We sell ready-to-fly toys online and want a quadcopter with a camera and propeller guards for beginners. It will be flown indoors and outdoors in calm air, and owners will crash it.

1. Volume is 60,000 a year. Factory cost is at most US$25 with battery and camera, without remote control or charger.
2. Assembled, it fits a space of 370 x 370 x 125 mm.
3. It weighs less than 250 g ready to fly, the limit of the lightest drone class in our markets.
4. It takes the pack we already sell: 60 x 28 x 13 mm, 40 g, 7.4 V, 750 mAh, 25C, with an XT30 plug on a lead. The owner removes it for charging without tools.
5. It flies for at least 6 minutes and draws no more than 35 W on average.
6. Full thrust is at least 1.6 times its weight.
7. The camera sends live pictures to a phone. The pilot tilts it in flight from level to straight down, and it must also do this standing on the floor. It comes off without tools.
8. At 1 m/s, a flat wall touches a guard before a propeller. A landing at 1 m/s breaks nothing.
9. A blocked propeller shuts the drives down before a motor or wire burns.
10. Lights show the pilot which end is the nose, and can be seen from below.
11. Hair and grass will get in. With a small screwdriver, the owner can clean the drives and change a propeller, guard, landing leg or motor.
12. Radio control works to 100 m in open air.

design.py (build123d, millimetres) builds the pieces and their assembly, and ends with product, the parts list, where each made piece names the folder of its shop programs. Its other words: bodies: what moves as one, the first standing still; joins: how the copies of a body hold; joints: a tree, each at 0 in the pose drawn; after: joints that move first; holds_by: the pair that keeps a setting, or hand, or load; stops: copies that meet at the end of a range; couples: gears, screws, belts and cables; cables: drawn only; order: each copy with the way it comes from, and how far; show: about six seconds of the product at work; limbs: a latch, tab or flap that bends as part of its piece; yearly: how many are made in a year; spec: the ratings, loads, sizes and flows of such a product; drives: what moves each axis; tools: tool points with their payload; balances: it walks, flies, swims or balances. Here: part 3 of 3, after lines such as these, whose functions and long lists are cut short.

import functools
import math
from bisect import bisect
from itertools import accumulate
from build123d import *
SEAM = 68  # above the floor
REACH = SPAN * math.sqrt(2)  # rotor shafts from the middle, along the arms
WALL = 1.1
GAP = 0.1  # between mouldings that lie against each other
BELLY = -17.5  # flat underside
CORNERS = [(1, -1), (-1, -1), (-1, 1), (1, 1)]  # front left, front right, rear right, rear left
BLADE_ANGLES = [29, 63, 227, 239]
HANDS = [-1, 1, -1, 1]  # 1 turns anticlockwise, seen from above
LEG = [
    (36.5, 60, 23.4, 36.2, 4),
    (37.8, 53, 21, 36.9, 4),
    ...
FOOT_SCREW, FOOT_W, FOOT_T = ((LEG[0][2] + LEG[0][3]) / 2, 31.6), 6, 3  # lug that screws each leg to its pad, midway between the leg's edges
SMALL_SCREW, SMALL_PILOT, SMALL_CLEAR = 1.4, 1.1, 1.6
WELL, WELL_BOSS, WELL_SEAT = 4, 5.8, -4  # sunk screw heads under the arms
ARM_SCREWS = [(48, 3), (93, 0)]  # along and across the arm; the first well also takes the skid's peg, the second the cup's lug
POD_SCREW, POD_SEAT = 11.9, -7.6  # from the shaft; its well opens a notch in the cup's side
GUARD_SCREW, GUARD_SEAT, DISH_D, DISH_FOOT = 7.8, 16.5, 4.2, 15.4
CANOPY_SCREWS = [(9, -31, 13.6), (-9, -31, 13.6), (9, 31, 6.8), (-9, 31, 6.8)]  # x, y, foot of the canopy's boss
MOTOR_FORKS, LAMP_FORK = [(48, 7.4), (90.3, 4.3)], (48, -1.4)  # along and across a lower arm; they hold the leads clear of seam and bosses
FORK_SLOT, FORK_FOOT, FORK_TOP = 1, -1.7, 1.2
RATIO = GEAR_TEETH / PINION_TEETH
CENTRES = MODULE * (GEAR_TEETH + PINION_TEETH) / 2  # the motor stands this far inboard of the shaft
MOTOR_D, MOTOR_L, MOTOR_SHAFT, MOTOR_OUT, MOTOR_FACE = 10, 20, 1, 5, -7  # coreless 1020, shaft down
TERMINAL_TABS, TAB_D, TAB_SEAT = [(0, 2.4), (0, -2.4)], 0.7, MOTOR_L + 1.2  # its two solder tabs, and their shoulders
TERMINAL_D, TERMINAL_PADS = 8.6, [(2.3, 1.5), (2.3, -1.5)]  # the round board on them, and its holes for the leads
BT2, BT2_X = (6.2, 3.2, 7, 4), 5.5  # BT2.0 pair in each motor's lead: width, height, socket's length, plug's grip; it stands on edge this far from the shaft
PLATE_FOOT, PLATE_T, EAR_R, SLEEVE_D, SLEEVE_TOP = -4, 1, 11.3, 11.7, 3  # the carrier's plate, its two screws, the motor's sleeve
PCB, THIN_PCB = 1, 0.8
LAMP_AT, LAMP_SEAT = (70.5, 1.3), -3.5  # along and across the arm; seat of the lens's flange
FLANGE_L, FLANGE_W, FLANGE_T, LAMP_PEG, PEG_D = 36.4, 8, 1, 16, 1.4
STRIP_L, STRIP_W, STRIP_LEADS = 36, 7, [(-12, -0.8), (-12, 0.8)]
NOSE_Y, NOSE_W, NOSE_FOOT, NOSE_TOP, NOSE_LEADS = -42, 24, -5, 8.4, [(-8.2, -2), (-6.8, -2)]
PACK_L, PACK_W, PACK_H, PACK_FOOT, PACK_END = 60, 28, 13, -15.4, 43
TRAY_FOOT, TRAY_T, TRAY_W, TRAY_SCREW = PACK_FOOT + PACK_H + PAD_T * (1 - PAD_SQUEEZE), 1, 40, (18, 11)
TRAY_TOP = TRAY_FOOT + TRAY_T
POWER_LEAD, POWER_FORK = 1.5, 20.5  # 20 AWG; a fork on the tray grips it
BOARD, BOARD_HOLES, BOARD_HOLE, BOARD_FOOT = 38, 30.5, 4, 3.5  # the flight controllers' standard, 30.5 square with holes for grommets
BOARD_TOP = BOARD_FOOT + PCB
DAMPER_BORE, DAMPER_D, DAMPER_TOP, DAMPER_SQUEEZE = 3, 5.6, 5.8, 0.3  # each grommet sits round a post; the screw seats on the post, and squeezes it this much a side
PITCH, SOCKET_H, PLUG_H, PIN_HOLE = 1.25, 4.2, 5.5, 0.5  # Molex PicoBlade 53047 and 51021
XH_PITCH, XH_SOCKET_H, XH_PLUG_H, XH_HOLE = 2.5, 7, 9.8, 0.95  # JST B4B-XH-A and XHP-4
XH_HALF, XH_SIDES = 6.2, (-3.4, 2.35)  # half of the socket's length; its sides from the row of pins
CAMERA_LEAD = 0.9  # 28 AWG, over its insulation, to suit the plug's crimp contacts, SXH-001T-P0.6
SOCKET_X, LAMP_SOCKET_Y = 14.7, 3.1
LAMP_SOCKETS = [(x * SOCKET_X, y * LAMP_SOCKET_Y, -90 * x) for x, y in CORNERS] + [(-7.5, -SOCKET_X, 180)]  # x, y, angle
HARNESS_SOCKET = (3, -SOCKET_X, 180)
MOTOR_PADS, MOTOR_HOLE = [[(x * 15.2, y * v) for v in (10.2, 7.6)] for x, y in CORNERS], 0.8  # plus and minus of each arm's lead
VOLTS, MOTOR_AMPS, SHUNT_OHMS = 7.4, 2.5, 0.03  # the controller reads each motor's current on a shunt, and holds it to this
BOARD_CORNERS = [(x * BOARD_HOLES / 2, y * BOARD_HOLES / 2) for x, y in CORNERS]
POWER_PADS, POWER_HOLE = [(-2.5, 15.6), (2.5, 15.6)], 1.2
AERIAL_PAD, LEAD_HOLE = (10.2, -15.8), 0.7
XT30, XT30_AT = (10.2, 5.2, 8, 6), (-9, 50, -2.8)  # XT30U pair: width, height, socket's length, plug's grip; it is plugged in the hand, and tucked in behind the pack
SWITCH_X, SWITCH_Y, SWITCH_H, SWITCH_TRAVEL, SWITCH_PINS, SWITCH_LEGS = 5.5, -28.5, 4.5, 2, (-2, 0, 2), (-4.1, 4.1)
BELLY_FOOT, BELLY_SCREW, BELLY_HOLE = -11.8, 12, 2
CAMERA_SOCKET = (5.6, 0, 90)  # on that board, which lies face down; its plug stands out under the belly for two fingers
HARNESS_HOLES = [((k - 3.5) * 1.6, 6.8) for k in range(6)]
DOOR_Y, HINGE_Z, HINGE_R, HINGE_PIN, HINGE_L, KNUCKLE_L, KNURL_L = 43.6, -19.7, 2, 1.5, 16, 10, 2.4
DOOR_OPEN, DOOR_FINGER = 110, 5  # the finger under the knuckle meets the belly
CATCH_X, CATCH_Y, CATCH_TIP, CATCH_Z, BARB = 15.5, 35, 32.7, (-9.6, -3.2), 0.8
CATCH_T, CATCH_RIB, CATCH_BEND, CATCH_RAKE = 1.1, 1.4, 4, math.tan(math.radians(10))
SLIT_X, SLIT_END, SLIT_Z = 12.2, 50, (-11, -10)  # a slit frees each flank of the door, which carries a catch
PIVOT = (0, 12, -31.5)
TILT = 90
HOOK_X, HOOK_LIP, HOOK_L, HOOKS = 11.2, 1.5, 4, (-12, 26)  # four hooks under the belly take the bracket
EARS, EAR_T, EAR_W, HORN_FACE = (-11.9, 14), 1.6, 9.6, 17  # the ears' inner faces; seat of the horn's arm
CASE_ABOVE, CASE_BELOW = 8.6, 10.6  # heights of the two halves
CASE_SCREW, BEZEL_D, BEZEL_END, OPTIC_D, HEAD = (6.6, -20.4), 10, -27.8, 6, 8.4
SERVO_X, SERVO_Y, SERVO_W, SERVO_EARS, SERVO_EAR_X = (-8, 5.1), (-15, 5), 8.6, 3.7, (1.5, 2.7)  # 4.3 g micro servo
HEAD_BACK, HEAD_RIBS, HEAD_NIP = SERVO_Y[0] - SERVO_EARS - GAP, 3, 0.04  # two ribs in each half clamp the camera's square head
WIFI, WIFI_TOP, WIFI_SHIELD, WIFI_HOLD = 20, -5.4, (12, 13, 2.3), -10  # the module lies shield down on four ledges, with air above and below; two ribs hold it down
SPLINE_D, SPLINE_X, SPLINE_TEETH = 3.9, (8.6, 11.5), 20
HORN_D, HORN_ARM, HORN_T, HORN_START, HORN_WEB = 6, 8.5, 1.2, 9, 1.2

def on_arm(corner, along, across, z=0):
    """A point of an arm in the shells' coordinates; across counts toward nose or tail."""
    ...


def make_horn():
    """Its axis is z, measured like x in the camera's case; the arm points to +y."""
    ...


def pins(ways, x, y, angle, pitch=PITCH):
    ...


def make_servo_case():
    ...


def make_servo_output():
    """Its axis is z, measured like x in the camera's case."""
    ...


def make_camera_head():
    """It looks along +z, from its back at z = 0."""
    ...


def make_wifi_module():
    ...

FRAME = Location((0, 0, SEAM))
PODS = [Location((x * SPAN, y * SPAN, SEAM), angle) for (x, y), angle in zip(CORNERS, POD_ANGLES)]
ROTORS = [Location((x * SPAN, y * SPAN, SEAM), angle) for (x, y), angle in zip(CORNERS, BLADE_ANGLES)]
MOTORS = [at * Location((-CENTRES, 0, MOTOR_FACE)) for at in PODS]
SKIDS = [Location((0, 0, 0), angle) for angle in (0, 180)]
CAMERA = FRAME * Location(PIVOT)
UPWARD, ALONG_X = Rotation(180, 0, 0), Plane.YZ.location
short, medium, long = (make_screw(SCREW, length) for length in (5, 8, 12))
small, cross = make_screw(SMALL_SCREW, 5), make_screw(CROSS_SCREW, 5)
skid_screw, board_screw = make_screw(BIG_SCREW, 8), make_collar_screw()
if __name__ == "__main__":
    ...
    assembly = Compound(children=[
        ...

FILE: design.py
        CAMERA * make_servo_case(),  # Servo case-1
        CAMERA * ALONG_X * make_servo_output(),  # Servo output-1
        CAMERA * ALONG_X * make_horn(),  # Servo horn-1
        CAMERA * Plane.XZ.offset(-HEAD_BACK).location * make_camera_head(),  # Camera head-1
        CAMERA * make_wifi_module(),  # WiFi module-1
        *[Location(on_arm(corner, *at, SEAM + WELL_SEAT)) * UPWARD * medium for corner in CORNERS for at in ARM_SCREWS],  # Arm screw
        *[at * Location((POD_SCREW, 0, POD_SEAT)) * UPWARD * long for at in PODS],  # Pod screw
        *[at * Location((0, side * EAR_R, PLATE_FOOT)) * UPWARD * short for at in PODS for side in (1, -1)],  # Carrier screw
        *[at * Location((GUARD_SCREW, 0, GUARD_SEAT)) * small for at in PODS],  # Guard screw
        *[at * Location((FOOT_SCREW[0], side * FOOT_SCREW[1], LEG[0][1] - FOOT_T)) * UPWARD * skid_screw for at in SKIDS for side in (1, -1)],  # Skid screw
        *[FRAME * Location((x, y, z - WALL)) * UPWARD * short for x, y, z in CANOPY_SCREWS],  # Canopy screw
        *[FRAME * Location((x * TRAY_SCREW[0], y * TRAY_SCREW[1], TRAY_TOP)) * short for x, y in CORNERS],  # Tray screw
        *[FRAME * Location((x, y, DAMPER_TOP)) * board_screw for x, y in BOARD_CORNERS],  # Board screw
        *[FRAME * Location((side * BELLY_SCREW, SWITCH_Y, BELLY_FOOT + PCB)) * short for side in (1, -1)],  # Switch board screw
        *[CAMERA * Location((side * CASE_SCREW[0], CASE_SCREW[1], CASE_ABOVE)) * long for side in (1, -1)],  # Case screw
        CAMERA * ALONG_X * Location((0, 0, SPLINE_X[1] + HORN_WEB)) * small,  # Spline screw-1
        CAMERA * ALONG_X * Location((0, HORN_ARM, HORN_FACE + HORN_T)) * small,  # Horn screw-1
    ])


# ================================================================ wiring
def lead(d, colour, points, first=None, last=None, moving=0):
    """A wire through points given from the seam; its first `moving` points ride on the camera."""
    points = [Vector(p) + Vector(0, 0, SEAM) for p in points]
    chords = [b - a for a, b in zip(points, points[1:])]
    ways = [Vector(first or chords[0]), *(a.normalized() * b.length + b.normalized() * a.length for a, b in zip(chords, chords[1:])), Vector(last or chords[-1])]
    return {"d": d, "finish": colour + " plastic",
            "through": [["camera" if k < moving else "frame", [round(v, 2) for v in p], [round(v, 3) for v in way.normalized()]] for k, (p, way) in enumerate(zip(points, ways))]}


UP, DOWN, AFT, FORE = (0, 0, 1), (0, 0, -1), (0, 1, 0), (0, -1, 0)
PLUG_TOP = BOARD_TOP + PLUG_H
# Ways of the leads in an arm: along, across, z. The motor's pair rises from the main board, passes over the board's screw and lies one above the other in the forks.
MOTOR_WAYS = [[(20.4, -2.4, 8.4), (27, 0.4, 6.4), (37, 5.4, 0.4), (44, 7.3, -1.1)], [(19.6, -3.4, 9.7), (27, 0, 7.8), (37, 5.4, 1.5), (44, 7.3, -0.1)]]
LAMP_WAY = [(14.8, -9.2, 12.6), (18.6, -8, 11), (22.5, -5.2, 7.4), (28, -2.4, 4.4), (38, -1.9, 1)]
# In the pod, x and y from the shaft: the arm's pair loops round the carrier to its plug, which lets the drive be drawn 20 out; the motor's own pair climbs the other side.
POD_LOOP = [(-18, 4.2, 0.8), (-13.4, 5.6, 1.2), (-6, 8.2, 0.6), (-1, 8.8, -0.4), (2.2, 8.8, -0.8)]
PIGTAILS = [[(2.2, -8.8, -0.8), (-0.8, -8.7, 0.6), (-4, -7.6, 5), (-6.4, -6.6, 11.6), (-6.5, -3.2, 15.5), (-6.7, -0.8, 15.5)],
            [(2.2, -8.8, 1.4), (-0.8, -8.7, 2.8), (-4.4, -8.6, 7), (-7.6, -7.2, 12), (-7.8, -3.8, 15.5)]]


def arm_leads(corner, pads):
    leads, half, level = [], sum(BT2[2:]) / 2, PLATE_FOOT + PLATE_T + BT2[0] / 2
    in_pod = lambda points: [on_arm(corner, REACH + x, y, z) for x, y, z in points]
    across = Vector(on_arm(corner, 0, -1))
    for k, colour in enumerate(("red", "black")):
        side, pole = 1 - 2 * k, level + 2 * k - 1
        first, last = (Vector(s, w, FORK_FOOT + 0.55 + k) for s, w in MOTOR_FORKS)
        way = [*MOTOR_WAYS[k], *(first + (last - first) * share for share in (0, 0.2, 0.7, 0.9)), last + (0, 0, 0.2)]
        loop = [*((x, y, z + 1.1 * k) for x, y, z in POD_LOOP), (BT2_X, half, pole)]
        leads.append(lead(1, colour, [(*pads[k], BOARD_TOP), *(on_arm(corner, *p) for p in way), *in_pod(loop)], UP, across))
        terminal = (TERMINAL_PADS[k][0] - CENTRES, TERMINAL_PADS[k][1], MOTOR_FACE + TAB_SEAT + THIN_PCB + 0.5)
        leads.append(lead(1, colour, in_pod([(BT2_X, -half, pole), *PIGTAILS[k], terminal]), across))
        hole = (LAMP_AT[0] + STRIP_LEADS[0][0], LAMP_AT[1] + side * STRIP_LEADS[1][1], LAMP_SEAT + FLANGE_T + THIN_PCB)
        pin = (corner[0] * SOCKET_X, corner[1] * (LAMP_SOCKET_Y + side * PITCH / 2), PLUG_TOP)
        way = [*((s, w + side * 0.4, z) for s, w, z in LAMP_WAY), (*LAMP_FORK, FORK_FOOT + 1.4 + side * 0.35), (hole[0] - 2.6, hole[1] - 0.4, 0.6 + side * 0.3), hole]
        leads.append(lead(0.6, "yellow" if side * corner[0] * corner[1] > 0 else "white", [pin, *(on_arm(corner, *p) for p in way)], UP, DOWN))
    return leads


# The board's battery lead winds over the shelf, and is long enough to hang 20 out of the open door.
POWER_WAYS = [[(-1.6, 24.4, 4.2), (3.2, 27.4, 2.4), (7, 27.5, 1.6), (10.2, 28.8, 1.5), (11.6, 32.1, 1.5), (10.2, 35.4, 1.5), (7, 36.7, 1.5), (-8.6, 36.7, 1.6), (-13, 38.5, 1.7),
               (-14.9, 42.8, 1.2), (-14.4, 47.8, -0.6), (-12.6, 51.4, -2.1)],
              [(3.4, 23.8, 4.2), (7, 25.8, 2.6), (11.4, 27.7, 1.6), (13.2, 32.1, 1.5), (11.4, 36.5, 1.5), (7, 38.3, 1.5), (-8.6, 38.3, 1.7), (-12, 39.8, 1.5), (-13.4, 43, 0), (-12.2, 46.2, -1.9)]]


def body_leads():
    leads, (x0, y0, level), bend = [], XT30_AT, 3 * POWER_LEAD
    for (x, y), way, colour in zip(POWER_PADS, POWER_WAYS, ("black", "red")):
        pole, back = y0 - x, x0 + sum(XT30[2:])
        leads.append(lead(POWER_LEAD, colour, [(x, y, BOARD_TOP + 0.8), (x, POWER_FORK, BOARD_TOP + 0.7), *way, (x0, pole, level)], AFT, (1, 0, 0)))
        turn = [(back + bend * math.sin(a), pole, level - bend * (1 + math.cos(a))) for a in (k * math.pi / 4 for k in range(5))]
        start = x0 + 0.4 + x / 3  # the pack's own lead crosses the doorway and turns back up into the plug
        leads.append(lead(POWER_LEAD, colour, [(start, PACK_END, level - 2 * bend), (start + 1.4, pole - 1.4, level - 2 * bend), (start + 5.5, pole, level - 2 * bend), *turn], AFT, (-1, 0, 0)))
    for pin, (x, z), colour in zip(pins(2, *LAMP_SOCKETS[-1])[::-1], NOSE_LEADS, ("white", "yellow")):
        leads.append(lead(0.6, colour, [(pin.X, pin.Y, PLUG_TOP), (x, -17.4, PLUG_TOP + 2.4), (x, -22, 9.6), (x, -33, 0), (x, NOSE_Y + THIN_PCB / 2, z)], UP, FORE))
    for pin, (x, y), colour in zip(pins(6, *HARNESS_SOCKET), HARNESS_HOLES, ("yellow", "orange", "black", "red", "white", "green")):
        y += SWITCH_Y
        leads.append(lead(0.7, colour, [(pin.X, pin.Y, PLUG_TOP), (pin.X, (pin.Y + y) / 2, PLUG_TOP + 3.4), (pin.X, y, PLUG_TOP), (pin.X, y, BOARD_FOOT), (-x, y, BELLY_FOOT + PCB)], UP, DOWN))
    leads.append(lead(0.8, "grey", [(*AERIAL_PAD, BOARD_TOP), (10.6, -19.4, BOARD_TOP + 3.4), (12.6, -27, 6), (6, -35, 5), (-1, -35.5, 5)], UP))  # quarter-wave aerial
    return leads


def camera_leads():
    """Four wires of 28 AWG leave the WiFi module through the hollow trunnion, where they twist as the camera tilts, and hang in a slack loop; the servo's three end on the module."""
    inside = lambda points: [Vector(PIVOT) + Vector(p) for p in points]
    in_case = inside([(-9.25, -7.5, WIFI_TOP + 0.7), (-9.25, -6.7, -4.1), (-9.4, -1.8, -0.9), (-11, 0.2, 0), (-13.2, 1, 0.4)])
    way = [*in_case, *(Vector(p) for p in [(-20.6, 7.3, -29.9), (-19.5, 0, -28.6), (-17.8, -13, -27.4), (-16, -20, -27.2)])]
    plug, leads = Vector(sum(XH_SIDES) / 2 - CAMERA_SOCKET[0], SWITCH_Y, BELLY_FOOT - XH_PLUG_H), []
    planes = [Plane(p, x_dir=(b - a).cross(Vector(UP)), z_dir=a - b) for a, p, b in zip([way[0], *way], way, [*way[1:], plug])]
    for k, colour in enumerate(("green", "white", "red", "black")):
        aside, above, pin = CAMERA_LEAD * (k // 2 - 0.5), CAMERA_LEAD * (k % 2 - 0.5), Vector(0, (1.5 - k) * XH_PITCH)
        bundle = [plane.from_local_coords((aside, above)) for plane in planes]
        leads.append(lead(CAMERA_LEAD, colour, [*bundle, plug + pin * 0.8 + (-3.8 - 0.4 * k, 1, -5.6), plug + pin], None, UP, len(in_case)))
    for k, colour in enumerate(("brown", "red", "orange")):
        x = 0.6 * k - 7.1
        leads.append(lead(0.55, colour, inside([(x, SERVO_Y[1], 0.4), (x, SERVO_Y[1] + 3, -2.6), (x, SERVO_Y[1] - GAP, WIFI_TOP - 0.2)]), AFT, FORE, 3))
    return [*leads, lead(0.3, "orange", inside([(-3, HEAD_BACK, -2), (-3, -17, -3.6), (-3, -14, WIFI_TOP + 0.2)]), AFT, AFT, 3)]  # the image sensor's flat flex, by its thickness


# ================================================================ product
def copies(name, count):
    return [f"{name}-{k + 1}" for k in range(count)]


def made(folder, material, finish):
    return {"folder": folder, "material": material, "finish": finish}


def bought(name, material, finish, grams):
    return {"bought": name, "material": material, "finish": finish, "grams": grams}


def put(names, way=None, travel=20):
    return {"put": names} if way is None else {"put": names, "from": list(way), "travel": travel}


NAMES = ["front left", "front right", "rear right", "rear left"]
PROPELLERS = ["Propeller CW-1", "Propeller CCW-1", "Propeller CW-2", "Propeller CCW-2"]
MOTOR_BOARDS = ["Motor board CW-1", "Motor board CCW-1", "Motor board CW-2", "Motor board CCW-2"]  # their colour marks the drive
BLACK = "#26272b plastic"
MOTOR = f"coreless motor 10 x 20, knurled shaft 1 x 5, {VOLTS} V, 40000 rpm, {MOTOR_AMPS} A"
SERVO = "micro servo 4.3 g, 20 x 8.6 x 20, plastic gears 250:1, 5 V, 0.06 N m"

SWITCH = "slide switch SPDT, 8.6 x 4.4, 2 mm travel, lever 4"
BEARING = "ball bearing MR52ZZ 2 x 5 x 2.5"
world = lambda x, y, z: [x, y, z + SEAM]
rings = lambda kind, k: [f"Bearing {kind} ring-{2 * k - 1}", f"Bearing {kind} ring-{2 * k}"]
sideways = lambda k: (Vector(0, HANDS[k]).rotate(Axis.Z, BLADE_ANGLES[k]))


def drive_steps(k):
    (lower, upper), n = zip(rings("outer", k), rings("inner", k)), f"-{k}"
    return [
        {"group": f"motor {k}", "steps": [put(["Motor can" + n, "Motor shaft" + n]), put(["Pinion" + n], DOWN), put([MOTOR_BOARDS[k - 1]], UP)]},
        {"group": f"spindle {k}", "steps": [put(["Rotor shaft" + n]), put(["Collar" + n], UP, 30)]},
        {"group": f"drive {k}", "steps": [put(["Carrier" + n]), put(list(lower), DOWN), put(list(upper), UP), put([f"@spindle {k}"], UP, 40), put(["Main gear" + n], DOWN),
                                          put(["Gear clip" + n], Vector(-1, 0).rotate(Axis.Z, BLADE_ANGLES[k - 1]), 3), put([f"@motor {k}"], UP, 30),
                                          put(["Motor socket" + n], UP), put(["Motor plug" + n], on_arm(CORNERS[k - 1], 0, 1), 10)]},  # the plug hangs out of the pod on the arm's lead
        put([f"@drive {k}"], DOWN, 50)]


product = {
    "name": "Camera quadcopter",
    "yearly": 60000,
    "pieces": {
        "Lower shell": made("lower_shell", "ABS", BLACK),
        "Upper shell": made("upper_shell", "ABS", BLACK),
        "Canopy": made("canopy", "ABS", BLACK),
        "Nose lens": made("nose_lens", "PC", "#1263c4 plastic"),
        "Battery door": made("battery_door", "ABS", BLACK),
        "Pod cup": made("pod_cup", "ABS", BLACK),
        "Tray": made("tray", "ABS", BLACK),
        "Guard": made("guard", "PA6", BLACK),
        "Skid": made("skid", "PP", BLACK),
        "Arm lens": made("arm_lens", "PC", "clear"),
        "Carrier": made("carrier", "acetal (POM)", "#e6e2d3 plastic"),
        "Rotor shaft": made("rotor_shaft", "stainless steel 420", "steel"),
        "Collar": made("collar", "brass C360", "brass"),
        "Main gear": made("main_gear", "acetal (POM)", "white plastic"),
        "Pinion": made("pinion", "PA6", "#e6e2d3 plastic"),
        "Propeller CW": made("propeller_cw", "PP", "#303135 plastic"),
        "Propeller CCW": made("propeller_ccw", "PP", "#303135 plastic"),
        "Spinner": made("spinner", "ABS", "#c9ccd1 paint"),
        "Camera bracket": made("camera_bracket", "ABS", BLACK),
        "Camera case top": made("camera_case_top", "ABS", BLACK),
        "Camera case bottom": made("camera_case_bottom", "ABS", BLACK),
        "Servo horn": made("servo_horn", "acetal (POM)", BLACK),
        "Sensor foam": made("sensor_foam", "foam", "black foam"),
        "Battery pad": made("battery_pad", "foam", "black foam"),
        "Main board": made("main_board", "FR4", "green"),
        "Switch board": made("switch_board", "FR4", "green"),
        "Front light": made("front_light", "FR4", "blue plastic"),  # each board has the colour of its light
        "Rear light": made("rear_light", "FR4", "red plastic"),
        "Nose light": made("nose_light", "FR4", "white"),
        "Motor board CW": made("motor_board_cw", "FR4", "white"),
        "Motor board CCW": made("motor_board_ccw", "FR4", "green"),
        "Motor can": bought(MOTOR, "steel, nickel plated", "nickel", 7.8),
        "Motor shaft": bought(MOTOR, "stainless steel", "steel", 0.2),
        "Bearing outer ring": bought(BEARING, "bearing steel 100Cr6", "steel", 0.14),
        "Bearing inner ring": bought(BEARING, "bearing steel 100Cr6", "steel", 0.06),
        "Servo case": bought(SERVO, "ABS", "black plastic", 4.1),
        "Servo output": bought(SERVO, "acetal (POM)", "white plastic", 0.2),
        "Camera head": bought("camera module 2 MP with lens and flat flex, 8.4 x 8.4", "PC", "black plastic", 0.8),
        "WiFi module": bought("WiFi video module 2.4 GHz with chip aerial and servo port, 5 V 1.2 W, 20 x 20", "FR4", "blue plastic", 2.6),
        "Battery": bought("lithium polymer pack 2S 7.4 V 750 mAh 25C with protection and balancing board and thermistor, 60 x 28 x 13, with lead and pull tab", "lithium polymer", "#b9bcc2 plastic", 40),
        "Battery socket": bought("connector XT30U-M, 2 poles, keyed, 15 A", "PA6", "yellow plastic", 0.8),
        "Battery plug": bought("connector XT30U-F, 2 poles, keyed, 15 A", "PA6", "yellow plastic", 1),
        "Power switch": bought(SWITCH, "zinc steel", "zinc steel", 0.37),
        "Switch lever": bought(SWITCH, "acetal (POM)", "black plastic", 0.04),
        "Motor socket": bought("connector BT2.0 male, 2 poles, keyed, 9 A", "PA6", "white plastic", 0.25),
        "Motor plug": bought("connector BT2.0 female, 2 poles, keyed, 9 A", "PA6", "white plastic", 0.25),
        **{f"{word}-way socket": bought(f"board connector PicoBlade 53047, {ways} poles, 1.25 pitch", "PA6", "#efe9d6 plastic", 0.03 * ways) for word, ways in (("Two", 2), ("Six", 6))},
        **{f"{word}-way plug": bought(f"crimp plug PicoBlade 51021, {ways} poles, keyed, 1 A", "PA6", "white plastic", 0.02 * ways) for word, ways in (("Two", 2), ("Six", 6))},
        "Camera socket": bought("board connector JST B4B-XH-A, 4 poles, 2.5 pitch", "PA6", "#efe9d6 plastic", 0.4),
        "Camera plug": bought("crimp plug JST XHP-4, 4 poles, keyed, 3 A", "PA6", "white plastic", 0.3),
        "Board damper": bought("damping grommet for flight controllers, silicone 40 Shore A, bore 3, for a 4 mm hole in a 1 mm board", "silicone", "black rubber", 0.1),
        "Board screw": {**bought("collar-head tapping screw 1.4 x 4, collar 5", "zinc steel", "zinc steel", 0.13),
                        "threads": [{"male": True, "d": SMALL_SCREW, "pitch": -0.45, "from": [0, 0, 0], "to": [0, 0, -4]}]},
        "Gear clip": {"bought": "DIN6799 1.5"},
        "Hinge pin": bought("knurled hinge pin 1.5 x 16", "stainless steel", "steel", 0.22),
        **{name + " screw": {"bought": "TAPPING 1.7x5"} for name in ("Carrier", "Canopy", "Tray", "Switch board")},
        "Skid screw": {"bought": "TAPPING 2.2x8"},
        "Arm screw": {"bought": "TAPPING 1.7x8"},
        **{name + " screw": {"bought": "TAPPING 1.7x12"} for name in ("Pod", "Case")},
        **{name + " screw": {"bought": "TAPPING 1.4x5"} for name in ("Guard", "Spline", "Horn")},
        "Propeller screw": {"bought": "TAPPING 1.2x5"},
    },
    "bodies": {
        "frame": ["Lower shell-1"],
        **{name + " rotor": [f"Rotor shaft-{k}", f"Collar-{k}", f"Main gear-{k}", f"Gear clip-{k}", *rings("inner", k), PROPELLERS[k - 1], f"Propeller screw-{k}", f"Spinner-{k}"] for k, name in enumerate(NAMES, 1)},
        **{name + " motor": [f"Motor shaft-{k}", f"Pinion-{k}"] for k, name in enumerate(NAMES, 1)},
        "camera": ["Camera case top-1", "Camera case bottom-1", "Servo case-1", "Camera head-1", "WiFi module-1", *copies("Case screw", 2)],
        "door": ["Battery door-1"],
        "switch": ["Switch lever-1"],
    },
    # The bearings' inner rings are a slip fit, captive between collar and gear. The camera's head is keyed in its cradle, and nipped as the case's screws draw the halves shut.
    "joins": [
        *(join for k in range(1, 5) for join in (
            [f"Motor can-{k}", f"Carrier-{k}", "press"], [f"Pinion-{k}", f"Motor shaft-{k}", "press"], [MOTOR_BOARDS[k - 1], f"Motor can-{k}", "solder"],
            [f"Collar-{k}", f"Rotor shaft-{k}", "press"], [f"Main gear-{k}", f"Rotor shaft-{k}", "press"], [f"Spinner-{k}", PROPELLERS[k - 1], "snap"],
            [f"Motor socket-{k}", f"Carrier-{k}", "snap"], [f"Motor plug-{k}", f"Motor socket-{k}", "press"],
            [f"Gear clip-{k}", f"Rotor shaft-{k}", "snap"], *([ring, f"Carrier-{k}", "press"] for ring in rings("outer", k)))),
        *(join for kind, count, board in (("Two-way", 5, "Main"), ("Six-way", 1, "Main"), ("Camera", 1, "Switch")) for k in range(1, count + 1) for join in (
            [f"{kind} socket-{k}", f"{board} board-1", "solder"], [f"{kind} plug-{k}", f"{kind} socket-{k}", "press"])),
        ["Power switch-1", "Switch board-1", "solder"],
        ["Sensor foam-1", "Main board-1", "glue"],
        ["Battery pad-1", "Tray-1", "glue"],
        ["Battery plug-1", "Battery socket-1", "press"],
        ["Hinge pin-1", "Lower shell-1", "press"],
        ["Camera bracket-1", "Lower shell-1", "snap"],
    ],
    "joints": [
        *({"name": name + " rotor", "type": "hinge", "on": "frame", "moves": name + " rotor", "at": list(at.position), "axis": [0, 0, hand]} for name, at, hand in zip(NAMES, ROTORS, HANDS)),
        *({"name": name + " motor", "type": "hinge", "on": "frame", "moves": name + " motor", "at": list(at.position), "axis": [0, 0, hand]} for name, at, hand in zip(NAMES, MOTORS, HANDS)),
        {"name": "camera tilt", "type": "hinge", "on": "frame", "moves": "camera", "at": world(*PIVOT), "axis": [1, 0, 0], "range": [0, TILT]},
        {"name": "door", "type": "hinge", "on": "frame", "moves": "door", "at": world(0, DOOR_Y, HINGE_Z), "axis": [-1, 0, 0], "range": [0, DOOR_OPEN],
         "after": {"left catch": CATCH_BEND, "right catch": CATCH_BEND}, "holds_by": ["Battery door-1", "Lower shell-1"]},
        {"name": "switch", "type": "slide", "on": "frame", "moves": "switch", "at": world(SWITCH_X, SWITCH_Y, BELLY), "axis": [0, 1, 0], "range": [0, SWITCH_TRAVEL], "holds_by": ["Switch lever-1", "Power switch-1"]},
    ],
    "limbs": [{"name": name + " catch", "of": "Battery door-1", "box": [[min(side * SLIT_X, side * 20), CATCH_TIP - 1, sum(SLIT_Z) / 2], [max(side * SLIT_X, side * 20), SLIT_END, 0.5]],
               "at": [side * (CATCH_X + CATCH_T / 2), SLIT_END, SLIT_Z[1] / 2], "axis": [0, 0, -side], "range": [0, CATCH_BEND]} for name, side in (("left", 1), ("right", -1))],
    "stops": [{"joint": "door", "at": DOOR_OPEN, "between": ["Battery door-1", "Lower shell-1"]},
              *({"joint": "switch", "at": at, "between": ["Switch lever-1", "Power switch-1"]} for at in (0, SWITCH_TRAVEL))],
    "couples": [{"follows": name + " motor", "drive": name + " rotor", "ratio": -RATIO, "between": [f"Pinion-{k}", f"Main gear-{k}"]} for k, name in enumerate(NAMES, 1)],
    # The motor, of 0.6 ohm, gives 1.7 mN m an ampere: 1.55 A steadily and 2.5 A at the controller's limit, through 4.15 to 1 at 90%.
    # A rotor hovers at 5,600 rpm with 6 mN m and 1 A. Full throttle is 7,800 rpm with 11 mN m and 1.9 A, at which the four lift 1.9 times the weight.
    "drives": [*({"joint": name + " rotor", "by": [f"Motor can-{k}", f"Motor shaft-{k}"], "rated": 0.009, "peak": 0.015, "speed": 46800, "brake": False} for k, name in enumerate(NAMES, 1)),
               {"joint": "camera tilt", "by": ["Servo output-1", "Servo case-1"], "rated": 0.02, "peak": 0.06, "speed": 500, "brake": False}],
    "tools": [{"on": "Camera head-1", "at": world(0, PIVOT[1] + BEZEL_END, PIVOT[2]), "payload_kg": 0}],  # the camera is all that it carries
    "balances": True,
    # Rails
    #   VBAT 7.4 V (8.4 full), 11 A at most: pack (19 A) > XT30 pair > 20 AWG pair > main board J1 > fuse F1 (15 A) > inner planes.
    #   +5V, 1.5 A: step-down U6 > two blue front lights, two red rear lights and the nose light (J6 to J10, 30 AWG, yellow for plus, switched low by Q5), and by the six-way harness (J11) > camera and servo.
    #   +3V3, 150 mA: regulator U5 > controller U1, inertial sensor U2 and barometer U3 (I2C), 2.4 GHz receiver U4 (SPI) with its wire aerial.
    # Loads and inputs
    #   Motors 1 to 4, 2.5 A each: low-side transistors Q1 to Q4 (over 20 A) with flywheel diodes > 26 AWG pair, soldered into J2 to J5 > BT2.0 pair (9 A) in the pod > motor board.
    #   U1 reads a 30 milliohm shunt under each transistor in every pulse. It shortens the pulses to hold 2.5 A, and stops all four motors when one stays there for 0.3 s (a blocked rotor).
    #   On the clockwise rotors' motor boards, which are white, the red and the black lead change places.
    #   WiFi module, 0.25 A, and servo, 0.4 A: serial line and pulse from U1 > harness > switch board J2 > one keyed four-wire lead > WiFi module > the servo's lead.
    #   The power switch enables both regulators through the harness. When it is off, the gates are pulled down and all drives are dead.
    #   There are no brakes, encoders or fans.
    "cables": [*(wire for corner, pads in zip(CORNERS, MOTOR_PADS) for wire in arm_leads(corner, pads)), *body_leads(), *camera_leads()],
    "order": [
        put(["Lower shell-1"]),
        put(copies("Arm lens", 4), UP),
        put([*copies("Front light", 2), *copies("Rear light", 2)], UP),
        put(["Nose light-1"], UP),
        {"group": "switch board", "steps": [put(["Switch board-1"]), put(["Power switch-1", "Switch lever-1"], DOWN), put(["Camera socket-1"], DOWN)]},
        put(["@switch board"], UP, 30),
        put(copies("Switch board screw", 2), UP, 30),
        {"group": "tray", "steps": [put(["Tray-1"]), put(["Battery pad-1"], DOWN)]},
        put(["@tray"], UP),
        put(copies("Tray screw", 4), UP),
        {"group": "main board", "steps": [put(["Main board-1"]), put([*copies("Two-way socket", 5), "Six-way socket-1"], UP), put(["Sensor foam-1"], UP), put(copies("Board damper", 4), UP)]},
        put(["@main board"], UP),
        put(copies("Board screw", 4), UP),
        put([*copies("Two-way plug", 5), "Six-way plug-1"], UP),  # all leads now lie in the lower shell, pressed into their forks; the top carries none
        {"group": "top", "steps": [put(["Upper shell-1"]), put(["Nose lens-1"], UP), put(["Canopy-1"], UP), put(copies("Canopy screw", 4), DOWN, 30)]},
        put(["@top"], UP, 50),
        *(step for k in range(1, 5) for step in drive_steps(k)),
        put(copies("Carrier screw", 8), DOWN, 30),
        put(copies("Pod cup", 4), DOWN),
        put([*copies("Arm screw", 8), *copies("Pod screw", 4)], DOWN),
        put(["Battery-1"], AFT, 80),
        {"group": "battery connector", "steps": [put(["Battery socket-1"]), put(["Battery plug-1"], (1, 0, 0))]},
        put(["@battery connector"], AFT, 25),
        put(["Battery door-1"], AFT, 30),
        put(["Hinge pin-1"], (1, 0, 0), 30),
        {"group": "servo", "steps": [put(["Camera case bottom-1"]), put(["WiFi module-1", "Camera head-1"], UP), put(["Servo case-1", "Servo output-1"], UP),
                                     put(["Camera case top-1"], UP), put(copies("Case screw", 2), UP)]},
        {"group": "camera unit", "steps": [put(["Camera bracket-1"]), {"put": ["@servo"], "path": [[2, 0, 0], [0, 0, -25]]}, put(["Servo horn-1"], (1, 0, 0)),
                                           put(["Spline screw-1", "Horn screw-1"], (1, 0, 0))]},
        {"put": ["@camera unit"], "path": [[0, HOOK_L + 1.5, 0], [0, 0, -20]]},
        put(["Camera plug-1"], DOWN),
        put(copies("Skid", 2), DOWN),
        put(copies("Skid screw", 4), DOWN),
        put(copies("Guard", 4), UP, 30),
        put(copies("Guard screw", 4), UP),
        put(PROPELLERS, UP),
        *(put([f"Propeller screw-{k + 1}"], sideways(k), 10) for k in range(4)),
        put(copies("Spinner", 4), UP),
    ],
    "show": [
        {"move": {"switch": SWITCH_TRAVEL}, "seconds": 0.4},
        {"light": True, "seconds": 0.3},
        {"move": {name + " rotor": 720 for name in NAMES}, "seconds": 1.3, "steady": True},
        {"move": {**{name + " rotor": 2880 for name in NAMES}, "camera tilt": TILT}, "seconds": 2, "steady": True},
        {"move": {**{name + " rotor": 5040 for name in NAMES}, "camera tilt": 0}, "seconds": 2, "steady": True},
    ],
    "spec": {"size": [330, 330, 110], "grams": 240, "volts": VOLTS, "watts": 35, "run_hours": 0.1},
}
